Small wafer makers and research institutes need silicon crystals for 100 mm wafers, in more grades and smaller lots than large pullers serve well. We want to offer them a compact single crystal growth furnace that pulls crystals from a melt, with its own movable operator's console. One person must be able to open it and take the crystal out without a hall crane. A seed must be changeable while the melt stays hot under argon.

We expect to build 20 a year. We are a mid-sized vacuum equipment builder with cutting, forming, welding, machining and finishing, and regular suppliers of castings, mouldings, forgings, special materials, drives and electronics.

| Subject | Target or limit |
|---|---|
| Charge | 20 kg silicon in a trade crucible, 305 across, 230 high |
| Crystal | 105 mm as grown; body at least 700 mm |
| Output | five crystals a week |
| Pull speed | 0.5 to 5 mm/min; fast travel at least 300 mm/min |
| Rotation, opposed | seed 30 rpm, crucible 10 rpm or more |
| Seed line to crucible axis | within 1 mm |
| Base pressure | 0.1 mbar or less |
| Powered opening | within 2 minutes |
| Height, also while opening | 5,200 mm |
| Floor when closed, without console | 1,700 x 1,300 mm |
| Dry mass with console | 1,800 kg |
| Works cost, without heater supply, pump and chiller | 150,000 euros |
| Outer vessel walls | 60 °C or less |

The site gives 400 V three-phase mains, 32 V DC up to 2,000 A on four-hole lugs (44.5 mm square), an ISO-K80 pump line, argon on 1/4 inch face seals, and 80 l/min of water at 3 bar and up to 25 °C through DN50 PN6 flanges.

The designer's answer:

**What the crystal asks for**

An 800 mm body of 105 mm weighs 0.00866 m² x 0.8 m x 2,330 kg/m³ = 16 kg; with its cones, 17 kg. That leaves 3 kg of the charge in the crucible and exceeds the required body.

The 20 kg melt fills 7.9 litres. Drawing 17 kg lowers its level by about 105 mm. The crucible must also sit low while it holds loose chunks, then rise 125 mm towards the gas funnel. I give it 250 mm of stroke.

The other load cases are vacuum against 3 bar of cooling water, 1,900 A into the heater, and the receiving chamber hanging out over the aisle.

**Height decides for a cable**

A rigid pull rod is stiffer, but it needs its whole stroke above the chamber. With the shortest allowed body, crystal and chuck take about 1.13 m above a valve that ends at 2.46 m. The rod's travel up from the melt adds some 1.8 m. That makes 5.4 m before its drive and the opening lift, more than the 5.2 m allowed.

A 1.5 mm tungsten rope on a 70 mm drum gives 2,250 mm of travel from a winch 135 mm high. The drum shifts 2 mm a turn in a bronze nut, so the rope always leaves at the sheave. The whole winch turns with the seed. At 1.65 rpm the drum winds π x 70 x 1.65 = 363 mm/min.

**One shaft opens everything**

Separate hoists for chamber and cover would double jacks, guides and drives, against the cost aim. A free-standing crane column needs a foot of some 600 mm. Behind the 850 mm deep frame that makes 1,450 mm, and at its end 1,700 mm before the water pipes; both pass the floor limit. So one 65 mm C45 shaft runs in four bronze-bushed guides on a column that stands on the furnace's own deck.

The first 140 mm of lift frees the receiving chamber, which can then swing alone. After 160 mm a collar picks up the cover and raises it by 40 mm, and its pin turns the cover with the shaft.

Chamber, arm, head and crystal are an estimated 230 kg, taken at 600 mm: 1.35 kN·m. On the shaft's 27,000 mm³ section modulus that is about 50 MPa. Keyway and pin holes lie near the neutral axis.

Everything lifted weighs about 370 kg, or 3.6 kN. A Tr20x4 screw jack rated at 8.5 kN carries it and locks itself. At 93 rpm it lifts 6.2 mm/s.

Swung out, some 310 kg hang 420 mm in front of the front feet, while about 1,180 kg stand 375 mm behind them. The frame stays down, and floor anchors add reserve.

**Keeping the melt under argon**

A bought gate valve would still need a separate door chamber above it for seed changes. I put a hinged flap and a door in one water-jacketed box welded under the receiving chamber. The throat is 170 mm, which leaves 32 mm round the crystal. Two polished shields under the flap keep the melt's radiation off its O-ring. A second argon inlet below the flap purges the melt while the upper chamber is open.

**A cold vessel in thin sheet**

The inner barrels are 6 mm 304L, 560 mm in bore, inside 4 mm jackets. Vacuum and water together press with 4 bar: 0.4 x 283 / 6 = 19 MPa in the plain wall. By the Windenburg-Trilling formula the longest barrel, 540 mm, would buckle at about 60 bar; 304L yields before that, at 170 MPa or about 36 bar, nine times the load. The valve box has flat sides, so twelve 10 mm stays tie wall and jacket together. With vacuum inside, each carries about 0.4 x 70 x 102 = 2.9 kN, or 36 MPa.

Weight and vacuum close the large joints that open, so no bolts slow the opening. Coned spigots catch a part that comes down up to 6 mm aside. Relief valves open at 35 mbar: on the 586 mm seal that is 0.94 kN, well under the weight above.

**Heat**

The heater is a slotted graphite cylinder: four meanders in parallel, each of eight pickets 30.7 x 14 mm. At 10 µΩm, 8 x 0.362 m / 430 mm² gives 67 milliohms a meander and 17 together. At 32 V that is 60 kW. Melting takes about 62 MJ, so the power beyond an estimated 47 kW of losses melts the charge in about 80 minutes once the hot zone is up.

Copper electrodes end below the top of the bottom insulation, and graphite posts carry the current on. The tray under the heater holds 8.9 litres, more than the whole melt. Insulation is rigid graphite felt behind a graphite shield; ceramic fibre board could react with the hot graphite, and its dust is harmful to breathe.

At an estimated 0.4 W/mK and 1,500 K across it, the felt passes 12 kW through its 52 mm side and 5.4 kW through its 40 mm ends. The funnel is bare graphite, so its wall glows too: at an estimated 0.7 of the melt's 460 kW/m², its 286 mm mouth radiates 0.064 x 460 x 0.7 = 21 kW. The four posts conduct about 7 kW, and pedestal and gas outlet take an estimated 2 kW. That makes 47 kW.

**Turning and centring**

Ferrofluid seals pass the rotations into vacuum. Both 100 rpm gearmotors drive through 30:60 belts, which gives 50 rpm. The crucible rides on a ball screw and two rails inside the frame, sealed by welded bellows.

To bring rope and crucible onto one line, the drive's base shifts in wide holes on four jacking screws, and radial screws move the chamber lid.

**Making twenty a year**

This volume pays for no moulds or press tools. The frame is mostly sawn 100 x 100 x 5 box section, welded and stress relieved; seats are machined afterwards, so welding distortion does not reach them. A 10 mm wall would add about 145 kg, more than half of the mass margin.

Barrels are rolled, domes spun, flanges turned from rings. Brackets and guards are cut and folded, which asks for constant sheet thickness and open corners. Graphite is turned, so nearly all of it is round. Motors, bearings, linear guides, seals, valves, instruments and the console's electronics are bought.

**Order of assembly**

Frame and water headers come first, then the base plate with electrodes and bus plates, the lower barrel and the exhaust. The crucible drive slides in from the side and is set true. Hot zone and main barrel are stacked from above. Column, jack and guides follow, then cover and chamber; the shaft is lowered through their arms. Swing drive, seed head, cabinet and console finish it.

**Check against the brief**

- Crucible: met. Charge: the melt fits; loose chunks heap up to an estimated 62 mm above the rim, under a funnel lip at 76 mm, which is to be tested. Body: met by charge and room, 800 mm; holding its 105 mm by the camera is to be tested.
- Seed change over a hot melt: to be tested, for the flap's tightness. The door starts 2.1 m above the floor, too high to work at from there, so a bought wheeled platform with steps and guardrails goes with each furnace. It is 0.75 m high: the door then starts 1.36 m above the feet, and the open swing belt at 3.53 m stays 2.78 m above them, beyond a hand's reach of 2.7 m. It is wheeled away before the chamber swings; like the crystal's cart, it stands apart and isn't in the model.
- Five crystals a week: to be tested. At 1 mm/min a body takes 13 hours.
- Fast travel: met, 363 mm/min. Slow pull: to be tested.
- Rotation: the drives reach 50 rpm each, in either direction. But the hanging seed swings at √(9.81 / 2.7) = 1.9 rad/s, or 18 rpm, on the way to its 30. The controller must not dwell there, and a calm passage is to be tested.
- Seed line and base pressure: to be tested.
- Opening: met, 32 s of lift and 41 s of swing with the cover.
- One person, no crane: provided for; once the chamber is swung out, the winch lowers the crystal to about 0.63 m above the floor, onto a cart. Handling is to be tested.
- Height: met, 4,498 mm closed and 4,698 mm at full lift.
- Floor: met, about 1,495 x 1,140 mm with the platform wheeled away.
- Movable console: met, it rolls on five castors as far as its cables reach.
- Mass: met by estimate, 1,550 kg, and 1,610 kg with a platform of some 60 kg.
- Site connections: met; the argon hoses are bought with a 1/4 inch face seal welded to each end, which the model leaves out at the site's end. Wall temperature: to be tested. At 60 kW and 80 l/min the water warms by 11 K.
- Cost: not costed. The single shaft, cut and rolled sheet, and bought seals serve it. The whole parts list, with graphite felt and platform, must be priced against the 150,000 euros before release.

Weak spots, all still open; the first must be changed before release:

- The valve box leaves with the chamber, so the furnace must cool and be backfilled before a crystal comes out. Nothing yet keeps the lift from opening it hot: before release a thermocouple in the hot zone must block it, above a temperature still to be worked out.
- Base and barrels share one water circuit with about half the heat. At 25 °C inlet it needs 17 l/min to stay under its 50 °C cut-out; warmer water would limit the power. Whether 3 bar drives that much through its 8 mm nipples is to be worked out; if not, the base needs an eighth valve and its own circuit.
- At the top of its stroke the crucible's rim passes the funnel with 5.5 mm to spare. Run-out and hot sag are to be measured against that; a 20 mm longer upper stop post, with the upper limit switch 20 mm lower, would double it, as growth needs only 230 mm of stroke.
- Silicon monoxide from the melt attacks graphite felt, and the felt still sheds some dust. Its life is to be tested and a change interval set from it, and whoever cleans the furnace wears a dust mask.

The model doesn't have the thermocouple that blocks the lift yet.

design.py (build123d, millimetres) builds the pieces and their assembly, and ends with product, the parts list, where each made piece names the folder of its shop programs. Its other words: bodies: what moves as one, the first standing still; joins: how the copies of a body hold; joints: a tree, each at 0 in the pose drawn; stops: copies that meet at the end of a range; loops: pins that close a linkage; couples: gears, screws, belts and cables; followers: pushed along until they touch; springs: their two ends; cables: drawn only; order: each copy with the way it comes from, and how far; show: about six seconds of the product at work; stands: false if it is held, hung or bolted down; mounted: what a wall, door or bench holds; along: threaded on before the wire is fixed; pushed: stays until it is moved on; yearly: how many are made in a year; spec: the ratings, loads, sizes and flows of such a product; drives: what moves each axis; tools: tool points with their payload; unit: two parts of one bought reducer or screw; harnesses: wires and cables with their ends, holds and runs, cut to length. Part 1 of 12:

FILE: design.py
"""Czochralski single crystal growth furnace: 12 inch hot zone, 20 kg charge, 4 inch silicon ingot, with its console."""
from fnmatch import fnmatchcase
from functools import cache
from itertools import pairwise
from math import acos, asin, ceil, copysign, cos, degrees, hypot, pi, radians, sin, sqrt, tan

from build123d import *


# ---------------------------------------------------------------- sizes (the growth axis is x = y = 0)
# Frame
FRAME_LEFT, FRAME_RIGHT, FRAME_HALF = -710, 390, 425
BOX, BOX_WALL, BED_WALL = 100, 5, 8
FOOT_T, FRAME_Z, DECK_Z, DECK_T = 15, 60, 1060, 20
FRAME_TOP, BED_Z = DECK_Z - DECK_T, FRAME_Z + BOX
LEG_X, LEG_Y, MID_POST_X, BED_Y = (FRAME_LEFT + BOX / 2, FRAME_RIGHT - BOX / 2), FRAME_HALF - BOX / 2, -365, 200
FOOT_W, FOOT_BOLT = 170, 68
CABLE_HOLE, CABLE_HOLE_AT = 110, (-524, 268)
DECK_HOLE, PAD_T, PAD_ANGLES, CLAW_R, CLAW_SEAT = 490, 20, (45, 135, 225, 315), 334, 19

# Column, lift and swing
ARM_ANGLE, REACH, SHAFT_D, STAND_OFF = 25, 600, 65, 250
SHAFT_X, SHAFT_Y = -REACH * cos(radians(ARM_ANGLE)), -REACH * sin(radians(ARM_ANGLE))
COLUMN_W, COLUMN_WALL, COLUMN_FOOT_T, COLUMN_TOP, COLUMN_CAP_T = 200, 8, 25, 3500, 12
COLUMN_Z = DECK_Z + COLUMN_FOOT_T
COLUMN_BOLTS = [(x, y) for x in (-45, 45) for y in (-168, -130, 130, 168)]
GUIDE_Z, GUIDE_W, GUIDE_H, GUIDE_PAD_T, GUIDE_BORE = (1720, 2287, 2660, 3440), 94, 75, 20, 75
GUIDE_BACK = STAND_OFF - COLUMN_W / 2 - GUIDE_PAD_T
GUIDE_BOLTS = [(x, z) for x in (-68, 68) for z in (18, 57)]
LOCATING_PIN, LOCATING_PIN_D = (22, 90), 25
SHAFT_Z, SHAFT_TOP, COLLAR_Z, COLLAR_H = 1339, 3572, 1797, 53
LIFT, SWING_LIFT, SWING = 200, 140, 90  # at SWING_LIFT the receiving chamber swings alone, at LIFT with the cover
JACK_Z, JACK_H, JACK_TUBE_TOP, JACK_NUT_Z, CUP_Z = 590, 198, 1130, 830, 1251
JACK_BOLTS = [(x, y) for x in (-44, 44) for y in (-44, 44)]
DOG_X, DOG_RAIL_W, DOG_RAIL_H, LIFT_SWITCH_X, LIFT_SWITCH_Z = -27, 16, 25, 7, (1247, 1569)
SWING_MOTOR_X, SWING_PLATE_Z, SWING_PLATE_T, SWING_SPACERS = 33, 3574, 10, [(-60, -40), (-60, 70), (72, 70)]
CLAMP_Z, CLAMP_H = (2787, 3155), 75
CLAMP_BOLTS = [(y, z) for y in (-43, 43) for z in (18, 57)]
ARM_W, ARM_POST, ARM_RUNG, ARM_POST_X, ARM_RUNG_Z = 60, 80, 70, (-490, -240), (2825, 3008, 3192)
SPINE_X, SPINE_Z, SPINE_H, STRAP_Z = -157, 2620, 700, (2876, 3154)
STRAP_BOLTS = [(x, z) for x in (-245, SPINE_X) for z in (-25, 25)]
COVER_ARM_Z, COVER_HUB_H, COVER_ARM_END = 2010, 174, 320
COVER_LIFT = LIFT - (COVER_ARM_Z - COLLAR_Z - COLLAR_H)
COVER_BOLTS = [(y, z) for y in (-44, 44) for z in (16, 62)]

# Vessel
FLANGE_D, FLANGE_T, JACKET_D = 630, 22, 610
BORE, WALL, JACKET_T = 560, 6, 4
SPIGOT_H, SPIGOT_LAND, SPIGOT_LEAD, SPIGOT_PLAY, RECESS_LEAD = 11, 4, 4, 0.6, 2
WALL_D, RECESS_H = BORE + 2 * WALL, SPIGOT_H + 0.5
BASE_Z, BASE_T = DECK_Z + PAD_T, 24
LOWER_Z, MAIN_Z, COVER_Z, NECK_Z = BASE_Z + BASE_T, 1267, 1851, 2090
DOME_SKIRT, DOME_CROWN, DOME_KNUCKLE = 20, 549, 104
DOME_Z = COVER_Z + FLANGE_T
NECK_D, NECK_FLANGE_D = 230, 278
THROAT, NECK_SPIGOT, NECK_H, PORT_L = 170, 190, 88, 68
PORT_R, PORT_Z, PORT_TILT, PORT_ANGLES, PORT_D, WINDOW_D = 207, 2036, 22, (0, -75), 80, 116
EXHAUST_Z, EXHAUST_D, EXHAUST_WALL, EXHAUST_Y, EXHAUST_JOINT_X = 1185, 88.9, 3, -425, -282
LONG_BEND, SHORT_BEND, ISO_NECK, RING_WEB, THROTTLE_L, THROTTLE_Y = 114, 76, 24, 3.9, 120, -40
EXHAUST_X = EXHAUST_JOINT_X - RING_WEB - ISO_NECK - SHORT_BEND
PIPE_STAND_Y, PIPE_STAND_BOLT, GAUGE_PORT_Y = 280, 42, -200
ROUGHING_PORT_Y, PUMP_VALVE_PORT, PUMP_VALVE_D, PUMP_VALVE_L = 345, 98, 108, 230
PYRO_POST, PYRO_ANGLE, PYRO_Z, PYRO_POST_D, PYRO_FOOT_T, PYRO_BOLT_R = (272, 320), 75, 1510, 40, 10, 31

# Isolation valve and receiving chamber
VALVE_Z, VALVE_TOP, VALVE_PLATE = NECK_Z + FLANGE_T, 2460, 20
VALVE_R, VALVE_CENTRE, VALVE_FRONT, DOOR_T = 140, -60, 150, 20
VALVE_H = VALVE_TOP - VALVE_Z
DOOR_PIN, HINGE_Z, DOOR_WINDOW_Z = (180, -156), (2176, 2376), 2298
DOOR_KNOBS = [(y, z) for y in (-124, 124) for z in (12, VALVE_H - 12)]
FLAP_X, FLAP_Z, FLAP_D, SEAT_Z, SEAT_D = -125, 2167, 200, 2140, 208
GAUGE_POST, GAUGE_BAR_Z, KF16_Z, KF25_Z = (-28, -160), 2428, 2340, 2200
TUBE_D, TUBE_WALL, LINER_D, TUBE_TOP = 220, 3, 180, 3935
TOP_RING_D, TOP_RING_H, LID_D, LID_H, LEVEL_GAP, HEAD_PLATE_D, HEAD_PLATE_T = 280, 40, 240, 40, 45, 255, 20
LID_Z, LID_SUNK, LID_SCREW_SEAT = TUBE_TOP + TOP_RING_H, 22, LID_H - 10
HEAD_PLATE_Z = LID_Z + LID_H + LEVEL_GAP

# Seed head
MOUNT_Z, MOUNT_H, MOUNT_D = HEAD_PLATE_Z + HEAD_PLATE_T, 127, 100
GUARD_Z, GUARD_H, GUARD_HALF, GUARD_POSTS, SEED_MOTOR_X = MOUNT_Z + MOUNT_H, 56, 62, [(-243, 0), (-95, 0)], -206
DISC_Z, DISC_D, DISC_T, HEAD_TURN = 4332, 410, 20, 30
WINCH_X, WINCH_Y, WINCH_H, WINCH_WALL, WINCH_FLOOR = (-31, 147), (-183, 68), 125, 18, 14
WINCH_BOLTS = [(-22, -150), (-22, -85), (138, -120), (138, -40), (138, 40)]
DRUM_AT, DRUM_D, DRUM_PITCH, SHEAVE_AT, CABLE_D = (85, 52), 70, 2, (22, 90), 1.5
PULL_MOTOR_X = -81
PULL_UP, PULL_DOWN = 1125, 1125

# Hot zone
ELECTRODE_R, ELECTRODE_Z, ELECTRODE_TOP, HEATER_Z, BUS_Z, TERMINAL_Z = 150, 880, 1142, 1235, (1000, 955), 880
HEATER_BORE, HEATER_D, HEATER_LEG, HEATER_LEG_W, HEATER_H, HEATER_SLOTS, HEATER_SLOT = 360, 388, 105, 60, 465, 16, 6
CRUCIBLE_D, CRUCIBLE_H, CRUCIBLE_WALL, CRUCIBLE_KNUCKLE, CRUCIBLE_Z = 305, 230, 8, 80, 1396
PEDESTAL_Z, PEDESTAL_D, PEDESTAL_HOLE, PEDESTAL_SOCKET = 965, 52, 60, 62
DISH_Z, DISH_RIM, SUSCEPTOR_Z, SUSCEPTOR_D, SUSCEPTOR_FOOT = 1355, 20, 1375, 335, 315
FELT_D, FELT_T, SHIELD_D, SHIELD_WALL, SHIELD_TOP, FUNNEL_Z = 545, 40, 440, 8, 1820, 1627
INGOT_D, INGOT_BODY, INGOT_Z, CHUCK_Z, CHUCK_H = 105, 800, 1610, 2690, 150

# Crucible drive
DRIVE_Z, STAND_X, STAND_Y, STAND_TOP = BED_Z + 20, (-145, -100), (110, 170), 705
SCREW_X, RAIL_Y, RAIL_Z, RAIL_L, BLOCK_L, BLOCK_Z = -122, 125, 200, 460, 77, (285, 368)
RAIL_HOLES = [20 + 60 * k for k in range(8)]
BRIDGE_Z, CARRIAGE_X, CARRIAGE_Z, CARRIAGE_T, CRUCIBLE_MOTOR_X = 285, -70, 445, 25, 166
CARRIAGE_TOP, FEEDTHROUGH_H, BELLOWS_FLANGE_T = CARRIAGE_Z + CARRIAGE_T, 202, 14
CRUCIBLE_DOWN, CRUCIBLE_UP, CRUCIBLE_SHAFT_Z = 75, 175, 385

# Water
HEADER_AT, HEADER_Z, HEADER_H, BRANCH_Z, BRANCH_PITCH, BRANCHES = (-740, -350), 80, 1000, 215, 125, 7
INLET_Z, INLET_L, PIPE_D, WATER_GAUGE_X, RETURN_Y = 125, 295, 60.3, -980, 292

# Console
CONSOLE_AT, POST_D, POST_TOP, CASTOR_R, SHELF_Z, SHELF_D = (1005, -20), 60, 1936, 345, 200, 520
CONSOLE_TURN = 6
DESK_W, DESK_Y, DESK_Z, DESK_H, DESK_T = 470, (-300, 60), 815, 213, 2
TRAY_W, TRAY_Y, TRAY_T = 740, (-385, -55), 12
MONITOR_Z, MONITOR_MOUNT_BORE = (1418, 1773), POST_D + 0.2

# Threads: pitch and clearance hole; socket screws: head diameter and key; nuts: across flats and height
PITCH = {3: 0.5, 4: 0.7, 5: 0.8, 6: 1, 8: 1.25, 10: 1.5, 12: 1.75, 16: 2}
CLEAR = {3: 3.4, 4: 4.5, 5: 5.5, 6: 6.6, 8: 9, 10: 11, 12: 13.5, 16: 17.5}
CAP_HEAD = {3: (5.5, 2.5), 4: (7, 3), 5: (8.5, 4), 6: (10, 5), 8: (13, 6), 10: (16, 8), 12: (18, 10), 16: (24, 14)}
NUT = {5: (8, 4.7), 12: (18, 10.8), 30: (46, 15)}
G38, FACE_SEAL = (16.66, 1.337), (14.29, 1.411)  # G3/8 and 9/16-18 UNF: diameter and pitch

# O-rings, for each groove and its ring: bore and cord
VESSEL_RING, NECK_RING, THROAT_RING, SHAFT_RING, WINDOW_RING = (586, 6), (220, 5), (180, 5), (78, 4), (75, 3)
SLEEVE_RING, CAP_RING, DISC_RING = (38, 3), (38, 3), (25, 3)

STEEL, STAINLESS, ALU, GRAPHITE, BRONZE = "mild steel S235", "stainless steel 304L", "aluminium 6061-T6", "graphite", "bronze CuSn12"
MAGNETIC_STAINLESS = "stainless steel 17-4PH"  # for the shafts that close the flux of a ferrofluid seal
FELT = "rigid graphite felt"
CLEAR_SHEET = "PC"
GREY, WHITE, CREAM, BLUE, BLACK = "#b6bac4 paint", "#dfe2e2 paint", "#d2d1c2 paint", "#1c2f66 paint", "#1c1c1e paint"
BRIGHT, NICKEL, CARBON = "stainless steel", "nickel", "graphite"

# Frames of the modules
SHAFT = Pos(SHAFT_X, SHAFT_Y, 0)
COLUMN = Pos(SHAFT_X, SHAFT_Y + STAND_OFF, 0)
ARM = Rot(0, 0, ARM_ANGLE)
HUB = SHAFT * ARM
HEAD = Pos(0, 0, DISC_Z + DISC_T) * Rot(0, 0, HEAD_TURN)
FLAP = Pos(FLAP_X, 0, FLAP_Z) * Rot(0, -90, 0)
CONSOLE = Pos(*CONSOLE_AT, 0) * Rot(0, 0, CONSOLE_TURN)
CABINET = COLUMN * Pos(-65, COLUMN_W / 2, 1480) * Rot(-90, 0, 180)


# ---------------------------------------------------------------- features
# Points across an axis are (x, y) for Z, (x, z) for Y and (y, z) for X.
CUT, KEEP = Mode.SUBTRACT, Mode.INTERSECT
PLANES = {"X": Plane.YZ, "Y": Plane.XZ, "Z": Plane.XY}
TOWARD = {"+Z": Rot(0, 0, 0), "-Z": Rot(180, 0, 0), "+X": Rot(0, 90, 0), "-X": Rot(0, -90, 0), "+Y": Rot(-90, 0, 0), "-Y": Rot(90, 0, 0)}
CENTRE = ((0, 0),)


def polar(r, angle):
    return r * cos(radians(angle)), r * sin(radians(angle))


def circle(r, count, start=0, about=(0, 0)):
    return [(about[0] + u, about[1] + v) for u, v in (polar(r, start + 360 * k / count) for k in range(count))]


def square(half, about=(0, 0)):
    return [(about[0] + u, about[1] + v) for u in (-half, half) for v in (-half, half)]


def pad(sketch, a, b, axis="Z", mode=Mode.ADD):
    """Extrudes a sketch from a to b along the axis."""
    low, high = sorted((a, b))
    plane = PLANES[axis].offset(-high if axis == "Y" else low)
    extrude(plane * sketch, high - low, dir=plane.z_dir, mode=mode)


def outline(points):
    """A closed outline; a third number rounds that corner."""
    with BuildSketch(mode=Mode.PRIVATE) as s:
        with BuildLine():
            Polyline(*[p[:2] for p in points], close=True)
        make_face()
        for p in points:
            if len(p) > 2:
                fillet(s.vertices().sort_by_distance((p[0], p[1], 0))[0], p[2])
    return s.sketch


def prism(points, a, b, axis="Z", mode=Mode.ADD):
    pad(outline(points), a, b, axis, mode)


def block(u, v, w, r=0, axis="Z", mode=Mode.ADD):
    """A rectangle over the spans u and v, with corner radius r, extruded over w; one number is a centred size."""
    u, v, w = (s if isinstance(s, tuple) else (-s / 2, s / 2) for s in (u, v, w))
    with BuildSketch(mode=Mode.PRIVATE) as s:
        with Locations((sum(u) / 2, sum(v) / 2)):
            Rectangle(abs(u[1] - u[0]), abs(v[1] - v[0]))
        if r:
            fillet(s.vertices(), r)
    pad(s.sketch, *w, axis, mode)


def rod(d, a, b, at=CENTRE, axis="Z", mode=Mode.ADD):
    with BuildSketch(mode=Mode.PRIVATE) as s:
        with Locations(*at):
            Circle(d / 2)
    pad(s.sketch, a, b, axis, mode)


def hexagon(across_flats, a, b, at=CENTRE, axis="Z", mode=Mode.ADD):
    with BuildSketch(mode=Mode.PRIVATE) as s:
        with Locations(*at):
            RegularPolygon(across_flats / 2, 6, major_radius=False)
    pad(s.sketch, a, b, axis, mode)


def drill(d, a, b, at=CENTRE, axis="Z"):
    rod(d, a, b, at, axis, CUT)


def tap(m, face, end, at=CENTRE, axis="Z"):
    """Blind threads from the face to end; the core is drilled three pitches deeper."""
    drill(m, face, end, at, axis)
    drill(round(m - PITCH[m] + 0.01, 1), face, end + 3 * PITCH[m] * (1 if end > face else -1), at, axis)


def drill_at(d, depth, places):
    """Holes along each place's own z, to that depth on both sides of it."""
    with Locations(*places):
        Cylinder(d / 2, 2 * depth, mode=CUT)


def turned(profile, at=Location(), mode=Mode.ADD, arc=360):
    """Revolves an outline of (r, z) about the place's z."""
    revolve(at * (Plane.XZ * outline(profile)), Axis.Z.located(at), arc, mode=mode)


def stepped(z, *steps, at=Location(), mode=Mode.ADD):
    """A stepped round from z; each step is (diameter, the z where it ends)."""
    profile = [(0, z)]
    for d, end in steps:
        profile += [(d / 2, z), (d / 2, end)]
        z = end
    turned(profile + [(0, z)], at, mode)


def dish_depth(r, crown, knuckle):
    return crown - sqrt((crown - knuckle) ** 2 - (r - knuckle) ** 2)


def dished(r, crown, knuckle, tangent, rim, inset=0, mode=Mode.ADD):
    """A solid torispherical head with a straight skirt from rim to tangent, less inset all over."""
    way, lean = (1 if tangent > rim else -1), asin((r - knuckle) / (crown - knuckle))
    depth, offset = dish_depth(r, crown, knuckle), r - knuckle
    on_knuckle = [(offset + (knuckle - inset) * sin(a), tangent + way * (knuckle - inset) * cos(a)) for a in (pi / 2, (pi / 2 + lean) / 2, lean)]
    on_crown = [((crown - inset) * sin(a), tangent + way * (depth - crown + (crown - inset) * cos(a))) for a in (lean / 2, 0)]
    with BuildSketch(Plane.XZ, mode=Mode.PRIVATE) as s:
        with BuildLine():
            Polyline(on_crown[1], (0, rim), (r - inset, rim), on_knuckle[0])
            ThreePointArc(*on_knuckle)
            ThreePointArc(on_knuckle[2], *on_crown)
        make_face()
    revolve(s.sketch, Axis.Z, mode=mode)


def groove(bore, cord, face, way=-1, at=Location()):
    """A face groove for an O-ring: a quarter of squeeze, the faces meet."""
    r, floor = bore / 2, face + way * 0.75 * cord
    turned([(r, face), (r + 1.3 * cord, face), (r + 1.3 * cord, floor), (r, floor)], at, CUT)


def dovetail(cord):
    """The section (across, up) of a groove with 60 degree flanks, which keeps its O-ring when the joint is opened."""
    deep, floor = 0.75 * cord, 0.85 * cord
    mouth = floor - deep / tan(radians(60))
    return [(mouth, 0), (-mouth, 0), (-floor, -deep), (floor, -deep)]


def dovetail_groove(bore, cord, face):
    r = (bore + cord) / 2
    turned([(r + u, face + v) for u, v in dovetail(cord)], mode=CUT)


def rounded_line(w, h, r):
    with BuildSketch(mode=Mode.PRIVATE) as s:
        RectangleRounded(w, h, r)
    return s.sketch.wire()


def channel(half, back, tips, t):
    """The section of a sheet folded to a U, inside radius t."""
    inner = back + (t if tips > back else -t)
    return [(-half, tips), (-half, back, 2 * t), (half, back, 2 * t), (half, tips), (half - t, tips), (half - t, inner, t), (t - half, inner, t), (t - half, tips)]


def box_section(w, h, wall, length):
    block(w, h, (0, length), 2 * wall)
    block(w - 2 * wall, h - 2 * wall, (0, length), wall, mode=CUT)


def tube(d, bore, length):
    rod(d, 0, length)
    drill(bore, 0, length)


def sleeve(d, bore, a, b, lead=1):
    """A tube from a to b with a lead-in on all four edges."""
    r, s = bore / 2, d / 2
    turned([(r + lead, a), (s - lead, a), (s, a + lead), (s, b - lead), (s - lead, b), (r + lead, b), (r, b - lead), (r, a + lead)])


def lead_in(d, face, way, size=1, at=Location()):
    """Chamfers the mouth of a bore that runs that way from the face."""
    turned([(0, face), (d / 2 + size, face), (d / 2, face + way * size), (0, face + way * size)], at, CUT)


def slots(d, travel, angle, a, b, at, axis="Z"):
    with BuildSketch(mode=Mode.PRIVATE) as s:
        with Locations(*at):
            SlotCenterToCenter(travel, d, angle)
    pad(s.sketch, a, b, axis, CUT)


def vented_section(w, h, wall, length, axis):
    """Box section that welding closes, with a vent in its underside or back."""
    box_section(w, h, wall, length)
    drill(CLEAR[6], 0, max(w, h), [(0, length / 2)], axis)


# ---------------------------------------------------------------- places and the parts list
# A standard part that serves in several places is one line of the parts list; AT and COPIES also know each of its uses by name
PIECES, PLACES, AT, COPIES, BODIES = {}, {}, {}, {}, {"frame": []}


def up(z, frame=Location()):
    return frame * Pos(0, 0, z)


def spots(points, level, way="+Z", frame=Location()):
    """Places at points across an axis, each with its own z toward way."""
    lay = {"X": lambda u, v: Pos(level, u, v), "Y": lambda u, v: Pos(u, level, v), "Z": lambda u, v: Pos(u, v, level)}[way[1]]
    return [frame * lay(*p) * TOWARD[way] for p in points]


def radial(r, angle, z):
    """A place on a round wall, its z pointing outward."""
    return Rot(0, 0, angle) * Pos(r, 0, z) * TOWARD["+X"]


def each(frames, places):
    return [frame * place for frame in frames for place in places]


def listed(name, facts, places, body, piece=None):
    piece, AT[name] = piece or name, places if isinstance(places, list) else [places]
    PIECES[piece], before = facts, PLACES.get(piece, [])
    PLACES[piece], COPIES[name] = before + AT[name], [f"{piece}-{len(before) + k + 1}" for k in range(len(AT[name]))]
    for k, copy in enumerate(COPIES[name]):
        BODIES.setdefault(body if isinstance(body, str) else body[k], []).append(copy)


def made(name, material, finish, places, body="frame", **more):
    listed(name, {"folder": name.lower().replace(" ", "_"), "material": material, "finish": finish, **more}, places, body)


def bought(name, what, places, body="frame", piece=None, **more):
    listed(name, {"bought": what, **more}, places, body, piece)


def screws(name, m, length, places, body="frame"):
    bought(name, f"ISO4762 M{m}x{length}", places, body, f"Screw M{m}x{length}")


def set_screws(name, m, length, places, body="frame"):
    bought(name, f"ISO4026 M{m}x{length}", places, body, f"Set screw M{m}x{length}", material=STAINLESS)


def dowels(name, d, length, places, body="frame", **more):
    bought(name, f"ISO2338 {d}x{length}", places, body, f"Dowel {d}x{length}", **more)


def washers(name, places, body="frame"):
    bought(name, "ISO7089 M8", places, body, "Washer M8", material=STAINLESS)


def weld_bosses(name, places):
    bought(name, f"weld boss M6, 16 x {BOSS_H}", places, piece="Weld boss", material=STEEL, finish=WHITE, threads=[thread(False, 6, PITCH[6], BOSS_H, 0)])


def seal(name, bore, cord, faces, body="frame"):
    """FKM O-rings in the grooves of faces, whose z points out of the grooved piece."""
    bought(name, f"ORING {bore}x{cord}", [up(-0.375 * cord, face) for face in faces], body, f"O-ring {bore}x{cord}", material="rubber FKM")


def thread(male, d, pitch, a, b, at=(0, 0), axis="Z"):
    ends = [list(spots([at], level, "+" + axis)[0].position) for level in (a, b)]
    return {"male": male, "d": d, "pitch": pitch, "from": ends[0], "to": ends[1]}


# ---------------------------------------------------------------- standard parts
# Outside the vacuum, lock nuts, set screws and the screws of all drives are fitted with medium thread locker. Inside it, what slides or rolls has PFPE grease.
@cache
def make_cap_screw(m, length):
    head, key = CAP_HEAD[m]
    with BuildPart() as p:
        turned([(0, -length), (m / 2 - 0.5, -length), (m / 2, 0.5 - length), (m / 2, 0), (head / 2, 0), (head / 2, 0.9 * m), (head / 2 - 0.1 * m, m), (0, m)])
        hexagon(key, 0.45 * m, m, mode=CUT)
    return p.part


@cache
def make_set_screw(m, length):
    with BuildPart() as p:
        turned([(0, -length), (m / 2 - 0.6, -length), (m / 2, 0.6 - length), (m / 2, 0), (0, 0)])
        hexagon(m / 2, -0.39 * length, 0, mode=CUT)
    return p.part


@cache
def make_nut(m, pitch=None):
    with BuildPart() as p:
        hexagon(NUT[m][0], 0, NUT[m][1])
        drill(m, 0, NUT[m][1])
    return p.part


@cache
def make_dowel(d, length):
    with BuildPart() as p:
        rod(d, 0, length)
    return p.part


@cache
def make_o_ring(bore, cord):
    with BuildPart() as p:
        Torus((bore + cord) / 2, cord / 2)
    return p.part


@cache
def make_ring(d, bore, length):
    """A bearing ring, lock nut, shaft seal or washer."""
    with BuildPart() as p:
        rod(d, 0, length)
        if bore:
            drill(bore, 0, length)
    return p.part


def make_cord_seal(w, h, r, cord):
    """An O-ring laid in a rectangular groove."""
    with BuildPart() as p:
        line = rounded_line(w, h, r)
        with BuildSketch(Plane(line @ 0, z_dir=line % 0)):
            Circle(cord / 2)
        sweep(path=line)
    return p.part


def make_key(r, high, wide, length):
    """A parallel key DIN 6885 along z, its underside at x = r; it is 0.02 tight in its seat."""
    with BuildPart() as p:
        block(wide + 0.02, (0, length), (r, r + high), wide / 2, "X")
    return p.part


def make_e_clip():
    with BuildPart() as p:
        tube(12, 6, 0.7)
        block((0, 6), 5.3, (0, 0.7), mode=CUT)
    return p.part


def make_grease_nipple():
    """DIN 71412 A, M6."""
    with BuildPart() as p:
        turned([(0, -4.5), (3, -4.5), (3, 3), (2.2, 5), (2.2, 6), (3.25, 7.5), (2.2, 10), (0, 10)])
        hexagon(7, 0, 3)
        drill(2, -4.5, 8)
    return p.part


def grease_port(face, z, axis, to=0):
    """M6 in that face, and a passage on to the bore."""
    drill(6, face, face - copysign(6, face), [(0, z)], axis)
    drill(5, face, to, [(0, z)], axis)


def keyseat(r, wide, a, b):
    block(wide, (a, b), (r, r + wide), wide / 2 - 0.01, "X", CUT)


KEYS = {14: (4, 5, 30), 15: (4.5, 5, 30), 17: (5.5, 5, 30), 18: (5.5, 6, 40)}  # for each shaft: the radius of the seat's floor, the key's width and length


def shaft_key(name, shaft, place, body):
    floor, wide, length = KEYS[shaft]
    bought(name, f"parallel key DIN 6885 {wide}x{wide}x{length}", place * Pos(floor, 0, 0), body, f"Key {wide}x{length}", material="steel C45", finish="steel")


def end_keyseat(shaft, end):
    floor, wide, length = KEYS[shaft]
    keyseat(floor, wide, end - 2 - length, end - 2)


def pulley_d(teeth, pitch):
    """Over the tips of an HTD pulley."""
    return teeth * pitch / pi - {5: 1.14, 8: 1.37}[pitch]


def make_pulley(teeth, pitch, bore, hub_d, flange_at_hub):
    """An HTD pulley: a hub 12 long with a set screw along x, then the teeth with one flange. Small bores have a keyway."""
    d, face = pulley_d(teeth, pitch), {5: 18, 8: 36}[pitch]
    flange = 12 if flange_at_hub else 14 + face
    with BuildPart() as p:
        rod(d, 12, 14 + face)
        drill(0.62 * pitch, 12, 14 + face, circle(d / 2 - 0.1 * pitch, teeth))
        rod(hub_d, 0, 12)
        rod(d + 6, flange, flange + 2)
        drill(bore, 0, 16 + face)
        drill(5, 0, hub_d / 2, [(0, 6)], "X")
        if bore in KEYS:
            floor, wide, _ = KEYS[bore]
            block((0, floor + wide + 0.3), wide + 0.04, (0, 16 + face), mode=CUT)
    return p.part


def make_belt(pitch, big, small, centres):
    """An HTD belt from the big pulley at the origin to the small one on +x, without its teeth."""
    with BuildPart() as p:
        for back, mode in ((0.35 * pitch, Mode.ADD), (0, CUT)):
            a, b = pulley_d(big, pitch) / 2 + back, pulley_d(small, pitch) / 2 + back
            u, v = polar(1, degrees(acos((a - b) / centres)))
            with BuildSketch():
                with BuildLine():
                    one = ThreePointArc((a * u, a * v), (-a, 0), (a * u, -a * v))
                    two = ThreePointArc((centres + b * u, -b * v), (centres + b, 0), (centres + b * u, b * v))
                    Line(one @ 1, two @ 0)
                    Line(two @ 1, one @ 0)
                make_face()
            extrude(amount={5: 15, 8: 30}[pitch], mode=mode)
    return p.part


def make_motor_shaft(d, length):
    """A gearmotor's output from 10 inside its face, with its key seat toward +x."""
    with BuildPart() as p:
        rod(d, -10, length)
        end_keyseat(d, length)
    return p.part


def pulley(name, teeth, pitch, bore, hub_d, place, body, piece=None):
    """Lists a pulley and its set screw, which bears on the key or on a hollow shaft's flat."""
    tip = sum(KEYS[bore][:2]) if bore in KEYS else bore / 2 - 1
    bought(name, f"HTD pulley {teeth}-{pitch}M bore {bore}", place, body, piece, material="steel C45", finish="#a89848 paint",
           threads=[thread(False, 5, PITCH[5], tip + 1, hub_d / 2, (0, 6), "X")])
    set_screws(name + " screw", 5, 8, place * radial(tip + 8, 0, 6), body)
    if bore in KEYS:
        shaft_key(name + " key", bore, up(2, place), body)


BEARINGS = {"608": (8, 12.5, 22, 7), "6002": (15, 20.4, 32, 9), "6004": (20, 27, 42, 12), "6008": (40, 49, 68, 15), "7002": (15, 20.4, 32, 9)}
THRUST = {"51204": (20, 40, 14), "51208": (40, 68, 19)}
SEAT_GRIP, LIGHT_GRIP = 0.02, 0.01  # interference of a bearing: in a housing from 30 across; in a smaller one and on a shaft
SEAT = {**{number: outside - (SEAT_GRIP if outside >= 30 else LIGHT_GRIP) for number, (_, _, outside, _) in BEARINGS.items()},
        **{number: d - SEAT_GRIP for number, (_, d, _) in THRUST.items()}}
JOURNAL = {number: bore + LIGHT_GRIP for number, (bore, *_) in BEARINGS.items()}


def bearing(name, number, places, fixed, turning, piece=None):
    for ring, body in (("outer", fixed), ("inner", turning)):
        bought(f"{name} {ring}", "BEARING " + number, places, body, f"{piece or name} {ring}")


def make_bearing_ring(number, ring):
    bore, race, outside, width = BEARINGS[number]
    return make_ring(race, bore, width) if ring == "inner" else make_ring(outside, race + 0.1, width)


def standard(name):
    """The standard part that the parts list names."""
    kind, size = PIECES[name]["bought"].split()
    if kind == "BEARING":
        return make_bearing_ring(size, name.split()[-1])
    maker = {"ISO4762": make_cap_screw, "ISO4026": make_set_screw, "ISO4032": make_nut, "ISO4035": make_nut, "ISO2338": make_dowel, "ORING": make_o_ring}
    return maker[kind](*map(float, size.lstrip("M").split("x")))


def copies(name, piece=None):
    return [place * (standard(name) if piece is None else piece) for place in PLACES[name]]


# ---------------------------------------------------------------- frame (MIG welded, stress relieved, deck and pads milled)
FEET = [(LEG_X[0], -LEG_Y, 180), (LEG_X[1], -LEG_Y, 180), (LEG_X[1], LEG_Y, 0), (LEG_X[0], LEG_Y, 0)]
FLOOR_PLACES = [Pos(x, y, 0) * Rot(0, 0, 0 if x > 0 else 180) for x, y, _ in FEET]
FOOT_PLACES = [Pos(x, y, 2 * FOOT_T) * Rot(0, 0, turn) for x, y, turn in FEET]
FOOT_BOLTS = [(FOOT_BOLT, FOOT_BOLT), (-FOOT_BOLT, FOOT_BOLT)]
WEDGE_PINS = [(-50, 0), (30, 0)]
RAIL_LEVELS = (FRAME_Z + BOX / 2, FRAME_TOP - BOX / 2)
LONG_SPAN, CROSS_SPAN = FRAME_RIGHT - FRAME_LEFT - 2 * BOX, 2 * (FRAME_HALF - BOX)
# The crucible drive is levelled on four jacking screws and shifted in wide holes until its shaft runs true in the vessel
DRIVE_BOLTS, DRIVE_JACKS = ([(x, y) for x in along for y in (-BED_Y, BED_Y)] for along in ((-220, -80, 45), (-195, 68)))
DRIVE_HOLE, WASHER_T = 11, 1.6


def make_floor_plate():
    with BuildPart() as p:
        block((-140, 90), 180, (0, FOOT_T), 5)
        drill(16, 0, FOOT_T, square(FOOT_BOLT))
        drill(12, 0, FOOT_T, WEDGE_PINS)
        drill(18, 0, FOOT_T, [(-113, -60), (-113, 60)])  # for floor anchors M16
    return p.part


def make_levelling_wedge():
    with BuildPart() as p:
        block((-80, 55), 110, (0, FOOT_T))
        block((-118, -88), 80, (0, 32), 4)
        block((-88, -80), 80, (0, 12))
        hexagon(19, -130, -118, [(0, 17)], "X")
        rod(11.9, -8, 0, WEDGE_PINS)
    return p.part


def make_foot_plate():
    with BuildPart() as p:
        block(FOOT_W, FOOT_W, (0, FOOT_T), 5)
        drill(CLEAR[16], 0, FOOT_T, FOOT_BOLTS)
    return p.part


def make_foot_block():
    with BuildPart() as p:
        block(BOX - 4, BOX - 4, (0, FOOT_T), 8)
    return p.part


def make_frame_leg():
    with BuildPart() as p:
        vented_section(BOX, BOX, BOX_WALL, FRAME_TOP - FRAME_Z, "Y")
    return p.part


def make_long_rail():
    with BuildPart() as p:
        vented_section(BOX, BOX, BOX_WALL, LONG_SPAN, "X")
    return p.part


def make_cross_rail():
    with BuildPart() as p:
        vented_section(BOX, BOX, BOX_WALL, CROSS_SPAN, "Y")
    return p.part


def make_mid_post():
    with BuildPart() as p:
        vented_section(BOX, BOX, BOX_WALL, FRAME_TOP - BOX - BED_Z, "Y")
    return p.part


def make_bed_rail():
    with BuildPart() as p:
        box_section(BOX, 60, BED_WALL, LONG_SPAN)
        drill(8, -BOX / 2, 0, [(0, x - FRAME_LEFT - BOX) for x, y in DRIVE_BOLTS if y > 0], "X")
    return p.part


def make_deck():
    with BuildPart() as p:
        block((FRAME_LEFT, FRAME_RIGHT), 2 * FRAME_HALF, (0, DECK_T), 10)
        drill(DECK_HOLE, 0, DECK_T)
        drill(61, 0, DECK_T, [(SHAFT_X, SHAFT_Y)])
        drill(CABLE_HOLE, 0, DECK_T, [CABLE_HOLE_AT])
        drill(16, 0, DECK_T, [(SHAFT_X + x, SHAFT_Y + STAND_OFF + y) for x, y in COLUMN_BOLTS])
        drill(8, 0, DECK_T, circle(PYRO_BOLT_R, 4, 45, PYRO_POST) + circle(PIPE_STAND_BOLT, 2, 0, (EXHAUST_X, PIPE_STAND_Y)))
    return p.part


def make_vessel_pad():
    with BuildPart() as p:
        block((-58, 32), 70, (0, PAD_T), 5)
        drill(12, 0, PAD_T)
    return p.part


def make_jack_apron():
    with BuildPart() as p:
        block((-150, 180), (-180, -15), (0, 10), axis="Y")
    return p.part


def make_jack_shelf():
    with BuildPart() as p:
        block((-125, 105), (BOX - FRAME_HALF - SHAFT_Y, 70), (-15, 0))
        drill(37, -15, 0)  # its rim keeps the jack's radial bearing in
        drill(CLEAR[8], -15, 0, JACK_BOLTS)
    return p.part


def make_gusset():
    with BuildPart() as p:
        prism([(10, 0), (85, 0), (85, 12), (12, 140), (0, 140), (0, 10)], -5, 5, "X")
    return p.part


made("Floor plate", STEEL, "zinc steel", FLOOR_PLACES)
bought("Levelling wedge", "levelling wedge 135 x 110, 30 kN", [up(FOOT_T, f) for f in FLOOR_PLACES], material="cast iron", finish="blackened steel", grams=2200)
made("Foot plate", STEEL, GREY, FOOT_PLACES)
made("Foot block", STEEL, GREY, [up(FOOT_T, f) for f in FOOT_PLACES])
screws("Foot screw", 16, 45, each(FOOT_PLACES, spots(FOOT_BOLTS, FOOT_T)))
made("Frame leg", STEEL, GREY, [Pos(x, y, FRAME_Z) for x, y, _ in FEET])
made("Long rail", STEEL, GREY, spots([(y, z) for z in RAIL_LEVELS for y in (-LEG_Y, LEG_Y)], FRAME_LEFT + BOX, "+X"))
made("Cross rail", STEEL, GREY, spots([(x, z) for z in RAIL_LEVELS for x in LEG_X] + [(MID_POST_X, RAIL_LEVELS[1])], -CROSS_SPAN / 2, "+Y"))
made("Mid post", STEEL, GREY, spots([(MID_POST_X, -LEG_Y), (MID_POST_X, LEG_Y)], BED_Z))
made("Bed rail", STEEL, GREY, spots([(y, RAIL_LEVELS[0]) for y in (-BED_Y, BED_Y)], FRAME_LEFT + BOX, "+X"))
made("Deck", STEEL, GREY, up(FRAME_TOP))
made("Vessel pad", STEEL, GREY, [Rot(0, 0, a) * Pos(CLAW_R, 0, DECK_Z) for a in PAD_ANGLES])
made("Jack apron", STEEL, GREY, Pos(SHAFT_X, BOX - FRAME_HALF, JACK_Z))
made("Jack shelf", STEEL, GREY, up(JACK_Z, SHAFT))
made("Gusset", STEEL, GREY, [Pos(SHAFT_X + x, BOX - FRAME_HALF + 10, JACK_Z - 15) * Rot(0, 180, 0) for x in (-110, 90)]
     + [COLUMN * Rot(0, 0, a) * Pos(x, COLUMN_W / 2, COLUMN_Z) for a in (0, 180) for x in (-78, 78)])


# ---------------------------------------------------------------- column, with the lift and swing shaft in four guides
GUIDES = [up(z, SHAFT) for z in GUIDE_Z]
COLUMN_FACE = SHAFT_Y + STAND_OFF - COLUMN_W / 2
SWITCH_HOLES, SWITCH_TRIP, CUP_H = [(0, 12), (0, 48)], 12, 133
# A switch for each end of the lift, and on the dog's other side one that is on from SWING_LIFT upward
LIFT_SWITCHES = [*(Pos(SHAFT_X + LIFT_SWITCH_X, COLUMN_FACE, z) for z in LIFT_SWITCH_Z),
                 Pos(SHAFT_X + 2 * DOG_X - LIFT_SWITCH_X, COLUMN_FACE, CUP_Z + CUP_H + SWING_LIFT - SWITCH_TRIP + 60) * Rot(0, 180, 0)]
COLLAR_D, COLLAR_FLANGE_R, COLLAR_FLANGE_T = 84, 50, 14
BUSH_BORE, COLLAR_LUG_R, COLLAR_PIN_D, COLLAR_PIN_OUT = SHAFT_D + 0.15, 14, 12, 10
COLLAR_PIN, COLLAR_PIN_L = (COLLAR_LUG_R - COLLAR_FLANGE_R, COLLAR_FLANGE_R - COLLAR_LUG_R), COLLAR_FLANGE_T + COLLAR_PIN_OUT


def make_column_foot():
    with BuildPart() as p:
        block(260, 380, (0, COLUMN_FOOT_T), 10)
        drill(CLEAR[16], 0, COLUMN_FOOT_T, COLUMN_BOLTS)
    return p.part


def make_column():
    with BuildPart() as p:
        box_section(COLUMN_W, COLUMN_W, COLUMN_WALL, COLUMN_TOP - COLUMN_Z)
        drill(5, -COLUMN_W / 2, 0, [(at.position.X - SHAFT_X, at.position.Z - COLUMN_Z) for at in AT["Lift switch screw"]], "Y")
        drill(8, 0, COLUMN_W / 2, [(at.position.X - SHAFT_X, at.position.Z - COLUMN_Z) for at in AT["Cabinet screw"]], "Y")
    return p.part


def make_column_cap():
    with BuildPart() as p:
        block(COLUMN_W, COLUMN_W, (0, COLUMN_CAP_T), 2 * COLUMN_WALL)
        drill(8, 0, COLUMN_CAP_T, SWING_SPACERS)
        drill(16, 0, COLUMN_CAP_T, [(-20, 20)])  # for an eye bolt
    return p.part


def make_hose_horn():
    with BuildPart() as p:
        prism([(20, 0), (84, 0), (104, 110), (122, 135, 5), (45, 215, 5), (20, 210, 5)], 0, 6, "Y")
        drill(12, 0, 6, [(45, 185), (92, 135)], "Y")
    return p.part


def make_guide_pad():
    with BuildPart() as p:
        block(168, (0, GUIDE_H), (0, GUIDE_PAD_T), axis="Y")
        drill(12, 0, GUIDE_PAD_T, GUIDE_BOLTS, "Y")
    return p.part


def make_shaft_guide():
    half = [(GUIDE_W / 2, -GUIDE_W / 2, 4), (GUIDE_W / 2, GUIDE_W / 2, 4), (35, GUIDE_W / 2 + 8, 13), (35, GUIDE_BACK - 20, 13), (COLUMN_W / 2, GUIDE_BACK - 20), (COLUMN_W / 2, GUIDE_BACK)]
    with BuildPart() as p:
        prism(half + [(-x, *rest) for x, *rest in half[::-1]], 0, GUIDE_H)
        drill(GUIDE_BORE, 0, GUIDE_H)
        lead_in(GUIDE_BORE, GUIDE_H, -1)
        drill(CLEAR[12], GUIDE_BACK - 20, GUIDE_BACK, GUIDE_BOLTS, "Y")
        tap(12, GUIDE_H, GUIDE_H - 22, [LOCATING_PIN])
        grease_port(-GUIDE_W / 2, GUIDE_H / 2, "X")
    return p.part


def make_guide_bush():
    """Pressed in, it closes by 0.05 and leaves the shaft 0.18; the guides are lined up on the shaft before their screws are tightened."""
    with BuildPart() as p:
        sleeve(GUIDE_BORE + 0.06, BUSH_BORE, 0, GUIDE_H)
        drill(SHAFT_D + 2, GUIDE_H / 2 - 3, GUIDE_H / 2 + 3)  # grease groove
        drill(CLEAR[4], -GUIDE_BORE, 0, [(0, GUIDE_H / 2)], "X")
    return p.part


def make_locating_pin():
    r, high = LOCATING_PIN_D / 2, COVER_ARM_Z + 25 - GUIDE_Z[0] - GUIDE_H
    with BuildPart() as p:
        turned([(0, -18), (5, -18), (6, -17), (6, -4), (4.7, -4), (4.7, 0), (r, 0), (r, high - 14), (r - 5, high), (0, high)])
        drill(CLEAR[5], -r, r, [(0, high / 2)], "X")  # for a tommy bar
    return p.part


def make_dog_rail():
    with BuildPart() as p:
        block(DOG_RAIL_W, (-DOG_RAIL_H, 0), (0, LIFT + 120))
    return p.part


def make_limit_switch():
    """It trips when its flag covers 12 of it, and is set in its slots."""
    with BuildPart() as p:
        block(30, (0, 60), (-28, 0), 3, "Y")
        slots(CLEAR[5], 6, 90, -28, 0, SWITCH_HOLES, "Y")
    return p.part


SHAFT_L, SHAFT_R, SHAFT_PIN_HOLE = SHAFT_TOP - SHAFT_Z, SHAFT_D / 2 - 0.04, 11.97
LIFT_SHAFT = [(0, -17), (19, -17), (20.005, -16), (20.005, 0), (SHAFT_R - 2, 0), (SHAFT_R, 4), (SHAFT_R, SHAFT_L - 2), (SHAFT_R - 2, SHAFT_L), (0, SHAFT_L)]
KEYWAY_R, KEYWAY_W, KEYWAY_L, KEYWAY_BREAK = SHAFT_D / 2 - 7, 18, LIFT + 70, 2.5
KEYWAY_END = SHAFT_L - KEYWAY_L + KEYWAY_W / 2
KEYWAY_EDGES = [(SHAFT_R - KEYWAY_BREAK + out, side * (KEYWAY_W / 2 + out)) for side, out in ((-1, 0), (-1, KEYWAY_BREAK), (1, KEYWAY_BREAK), (1, 0))]
KEYED = HUB * Rot(0, 0, 90)  # the keyway lies square to the arm, where the overhung chamber puts no load on the top bush


def make_lift_shaft():
    with BuildPart() as p:
        turned(LIFT_SHAFT)
        keyseat(KEYWAY_R, KEYWAY_W, SHAFT_L - KEYWAY_L, SHAFT_L + 20)
        prism(KEYWAY_EDGES, KEYWAY_END, SHAFT_L, mode=CUT)  # its edges are broken, as they pass through the bush
        drill(SHAFT_PIN_HOLE, -40, 40, [(0, z - SHAFT_Z) for z in (COLLAR_Z + 22, *(c + CLAMP_H / 2 for c in CLAMP_Z))], "X")
        tap(16, SHAFT_L, SHAFT_L - 30)  # for an eye bolt
    return p.part


def make_lift_collar():
    """Its pin enters the cover's hub before the cover leaves its locating pin, and swings it with the shaft; 200 N on the cover's rim shear it with 32 MPa."""
    r, under = COLLAR_FLANGE_R, COLLAR_H - COLLAR_FLANGE_T
    with BuildPart() as p:
        rod(COLLAR_D, 0, under)
        rod(2 * r, under, COLLAR_H)
        prism([(0, 0), (0, r), (-r, r, COLLAR_LUG_R), (-r, 0)], under, COLLAR_H)  # the pin's lug, toward -x
        drill(SHAFT_D, 0, COLLAR_H)
        lead_in(SHAFT_D, COLLAR_H, -1)
        drill(12, -50, 50, [(0, 22)], "Y")
        drill(COLLAR_PIN_D - 0.03, under, COLLAR_H, [COLLAR_PIN])
    return p.part


made("Column foot", STEEL, GREY, up(DECK_Z, COLUMN))
made("Column", STEEL, WHITE, up(COLUMN_Z, COLUMN))
made("Column cap", STEEL, WHITE, up(COLUMN_TOP, COLUMN))
made("Hose horn", STEEL, WHITE, COLUMN * Pos(0, 90, COLUMN_TOP + COLUMN_CAP_T))
screws("Column screw", 16, 45, spots(COLUMN_BOLTS, COLUMN_Z, frame=COLUMN))
made("Guide pad", STEEL, WHITE, [g * Pos(0, GUIDE_BACK, 0) for g in GUIDES])
made("Shaft guide", STEEL, NICKEL, GUIDES)
made("Guide bush", BRONZE, "bronze", GUIDES + [up(COVER_ARM_Z + z, HUB) * Rot(0, 0, -90) for z in (0, COVER_HUB_H - GUIDE_H)], ["frame"] * 4 + ["cover"] * 2)
screws("Guide screw", 12, 35, each(GUIDES, spots(GUIDE_BOLTS, GUIDE_BACK - 20, "-Y")))
made("Locating pin", "steel C45", NICKEL, spots([LOCATING_PIN], GUIDE_H, frame=GUIDES[0]), threads=[thread(True, 12, PITCH[12], -4, -18)])
PIECES["Shaft guide"]["threads"] = [thread(False, 12, PITCH[12], GUIDE_H, GUIDE_H - 22, LOCATING_PIN)]
made("Dog rail", STEEL, WHITE, Pos(SHAFT_X + DOG_X, COLUMN_FACE, CUP_Z + 30))
bought("Lift limit switch", "inductive limit switch 24 V, 30 x 60 x 28", LIFT_SWITCHES, piece="Limit switch", finish="black plastic", grams=90)
screws("Lift switch screw", 5, 35, each(AT["Lift limit switch"], spots(SWITCH_HOLES, -28, "-Y")))
made("Lift shaft", "steel C45", "chrome", up(SHAFT_Z, KEYED), "upper")
made("Lift collar", "steel C45", NICKEL, up(COLLAR_Z, HUB), "upper")
dowels("Collar pin", COLLAR_PIN_D, COLLAR_PIN_L, spots([COLLAR_PIN], COLLAR_Z + COLLAR_H + COLLAR_PIN_OUT - COLLAR_PIN_L, frame=HUB), "upper", material=STAINLESS)
bought("Shaft pin", "ISO2338 12x80", spots([(0, COLLAR_Z + 22), *((0, z + CLAMP_H / 2) for z in CLAMP_Z)], 40, "-Y", HUB), "upper")


JACK = up(JACK_Z, SHAFT)
JACK_SEAT, JACK_TUBE_Z, BILLET_R = 150, JACK_Z + JACK_H - 20, 8
RAM_END, NUT_SOCKET, CUP_SOCKET, NUT_PIN_D, NUT_PIN_TIP, CUP_PIN_D = 35, 18, 30, 6, 14, 10
RAM_Z = JACK_NUT_Z + 50 - NUT_SOCKET
JACK_TUBE_L, RAM_L = JACK_TUBE_TOP - JACK_TUBE_Z, CUP_Z + CUP_SOCKET - RAM_Z
DOG_REACH, DOG_SLOT, DOG_BOLTS = STAND_OFF - COLUMN_W / 2 - 5, (DOG_RAIL_W + 0.3, 24), [(0, 55), (25, 55)]


def make_jack_housing():
    with BuildPart() as p:
        block(120, 120, (0, 135), BILLET_R)
        turned([(0, 135), (58, 135), (58, 163), (36, JACK_H), (0, JACK_H)])
        stepped(0, (SEAT["6004"], 12), (36, JACK_SEAT - 15), (30, JACK_SEAT), (SEAT["51204"], JACK_SEAT + 4), (41, JACK_SEAT + 14), (50, JACK_H - 20), (61, JACK_H - 16), (60, JACK_H), mode=CUT)
        lead_in(SEAT["6004"], 0, 1, 0.5)
        tap(8, 0, 18, JACK_BOLTS)
        grease_port(60, 120, "Y")
    return p.part


def make_jack_tube():
    with BuildPart() as p:
        sleeve(60, 50, 0, JACK_TUBE_L)
        drill(6, 0, 30, [(0, JACK_NUT_Z - JACK_TUBE_Z - 15)], "Y")
    return p.part


def make_jack_bush():
    """Its lower end stops the nut."""
    length = JACK_TUBE_TOP - (JACK_NUT_Z + 50 + LIFT)
    with BuildPart() as p:
        turned([(0, -length), (24.5, -length), (25.03, 2 - length), (25.03, 0), (30, 0), (30, 5), (29, 6), (0, 6)])
        drill(36.14, -length, 6)  # closes by 0.05 when pressed in
        lead_in(36.14, -length, 1)
        drill(40.8, -4, 0)  # for the wiper
    return p.part


def make_jack_screw():
    with BuildPart() as p:
        stepped(-70, (18, 0), (20.012, 14), (19.8, JACK_SEAT), (20.012, JACK_SEAT + 14), (32, JACK_SEAT + 22), (20, 495))  # bearing seats k5
        keyseat(5.5, 6, -62, -22)
    return p.part


def make_jack_nut():
    with BuildPart() as p:
        tube(48, 20.1, 50)
        drill(RAM_END, 50 - NUT_SOCKET, 50)
        drill(NUT_PIN_D, -24, 24, [(0, 50 - NUT_SOCKET / 2)], "X")
    return p.part


def make_jack_ram():
    """Its ends bear on the floors of the sockets in nut and cup; two screwed pins and a cross pin take the screw's torque on to the dog."""
    r, low, high = RAM_END / 2 - 0.025, NUT_SOCKET + 0.5, RAM_L - CUP_SOCKET - 0.5
    with BuildPart() as p:
        turned([(11, 0), (r - 1, 0), (r, 1), (r, low), (18, low + 2), (18, high - 2), (r, high), (r, RAM_L - 1), (r - 1, RAM_L), (11, RAM_L)])
        for side in (-1, 1):
            drill(CLEAR[NUT_PIN_D], NUT_PIN_TIP * side, 18 * side, [(0, NUT_SOCKET / 2)], "X")
        drill(CUP_PIN_D - 0.03, -18, 18, [(0, RAM_L - CUP_SOCKET / 2)], "X")
    return p.part


def make_thrust_cup():
    seat = SHAFT_Z - CUP_Z - THRUST["51208"][2]
    with BuildPart() as p:
        rod(65, 0, 42)
        block(90, 90, (42, CUP_H), BILLET_R)
        drill(RAM_END, 0, CUP_SOCKET)
        drill(CUP_PIN_D, -45, 45, [(0, CUP_SOCKET / 2)], "X")
        stepped(seat, (SEAT["51208"], seat + 5.5), (69, CUP_H), mode=CUT)
        lead_in(69, CUP_H, -1)
        tap(8, 45, 33, [(DOG_X + x, z) for x, z in DOG_BOLTS], "Y")
        grease_port(-45, 95, "X")
    return p.part

def make_ram_dog():
    """Rides on the column's rail, so that the ram cannot turn, and passes 3 from the faces of the inductive switches."""
    with BuildPart() as p:
        prism([(-16, 45), (36, 45), (36, 60), (16, 60), (16, DOG_REACH), (-16, DOG_REACH)], 44, CUP_H)
        block(DOG_SLOT[0], (DOG_REACH - DOG_SLOT[1], DOG_REACH), (44, CUP_H), mode=CUT)
        drill(CLEAR[8], 45, DOG_REACH, DOG_BOLTS, "Y")
        drill(14, 60, DOG_REACH, DOG_BOLTS, "Y")
    return p.part


def make_thrust_race(number, turning):
    bore, d, high = THRUST[number]
    with BuildPart() as p:
        rod(d, *((0.7 * high, high) if turning else (0, 0.7 * high)))
        drill(bore if turning else bore + 2, 0, high)
    return p.part


def make_lift_motor_case():
    with BuildPart() as p:
        block(110, 110, (-12, 0), 8)
        stepped(-12, (100, -125), (92, -135), (110, -275), (96, -290))
        block(60, (50, 85), (-230, -160), 4)
        stepped(-70, (35.2, -40.1), (55.2, -19.9), (35.2, 0), mode=CUT)
        drill(CLEAR[8], -12, 0, JACK_BOLTS)
    return p.part


def make_hollow_output(d, bore, key, length):
    with BuildPart() as p:
        stepped(-length, (d, -40), (d + 20, -20), (d, 0))
        drill(bore, -length, 0)
        block((0, bore / 2 + key / 2 - 0.2), key + 0.04, (-length, 0), mode=CUT)
    return p.part


LIFT_MOTOR, JACK_SET = "geared motor 400 V 180 W, 93 rpm, 16 N m, with brake", "lead screw Tr20x4 with bronze nut"
made("Jack housing", STEEL, WHITE, JACK, threads=[thread(False, 60, 1.5, JACK_H, JACK_H - 16)])
made("Jack tube", STEEL, WHITE, up(JACK_TUBE_Z, SHAFT), threads=[thread(True, 60, 1.5, 0, 22)])
made("Jack bush", BRONZE, "bronze", up(JACK_TUBE_TOP, SHAFT))
bought("Ram wiper", "ORING 34.7x3", up(JACK_TUBE_TOP - 2, SHAFT), piece="O-ring 34.7x3", material="rubber FKM")
bought("Jack screw", JACK_SET, JACK, "jack screw", material="steel C45", finish="steel")
bought("Jack nut", JACK_SET, up(JACK_NUT_Z, SHAFT), "ram", material=BRONZE, finish="bronze",
       threads=[thread(False, NUT_PIN_D, PITCH[NUT_PIN_D], 24 * side, RAM_END / 2 * side, (0, 50 - NUT_SOCKET / 2), "X") for side in (-1, 1)])
shaft_key("Jack key", 18, up(-62, JACK), "jack screw")
bearing("Jack bearing", "6004", JACK, "frame", "jack screw")
bought("Jack thrust seat", "thrust ball bearing 51204", up(JACK_SEAT, JACK), material="bearing steel 100Cr6", finish="steel")
bought("Jack thrust race", "thrust ball bearing 51204", up(JACK_SEAT, JACK), "jack screw", material="bearing steel 100Cr6", finish="steel")
made("Jack ram", "steel C45", "chrome", up(RAM_Z, SHAFT), "ram")
set_screws("Nut pin", NUT_PIN_D, 10, [AT["Jack ram"][0] * radial(NUT_PIN_TIP + 10, a, NUT_SOCKET / 2) for a in (0, 180)], "ram")
made("Thrust cup", STEEL, NICKEL, up(CUP_Z, SHAFT), "ram")
dowels("Cup pin", CUP_PIN_D, 50, spots([(0, CUP_Z + CUP_SOCKET / 2)], 25, "-X", SHAFT), "ram")
made("Ram dog", STEEL, "blackened steel", SHAFT * Pos(DOG_X, 0, CUP_Z), "ram")
screws("Dog screw", 8, 25, spots([(DOG_X + x, CUP_Z + z) for x, z in DOG_BOLTS], 60, "+Y", SHAFT), "ram")
bought("Shaft thrust seat", "thrust ball bearing 51208", up(SHAFT_Z - THRUST["51208"][2], SHAFT), "ram", material="bearing steel 100Cr6", finish="steel")
bought("Shaft thrust race", "thrust ball bearing 51208", up(SHAFT_Z - THRUST["51208"][2], SHAFT), "upper", material="bearing steel 100Cr6", finish="steel")
bought("Lift motor case", LIFT_MOTOR, up(-15, JACK), finish=GREY, grams=6500)
bought("Lift motor output", LIFT_MOTOR, up(-15, JACK), "jack screw", finish="steel", grams=400)
screws("Jack housing screw", 8, 40, spots(JACK_BOLTS, -27, "-Z", JACK))


# ---------------------------------------------------------------- swing drive: the shaft slides through its wheel on a feather key
# The belt runs open: it is 2.78 m above the 0.75 m platform that serves the door, and ISO 13857 takes 2.7 m as a hand's reach
WHEEL_Z, WHEEL_H, WHEEL_TEETH, PINION_TEETH = GUIDE_Z[3] + GUIDE_H + 2, 55, 56, 22
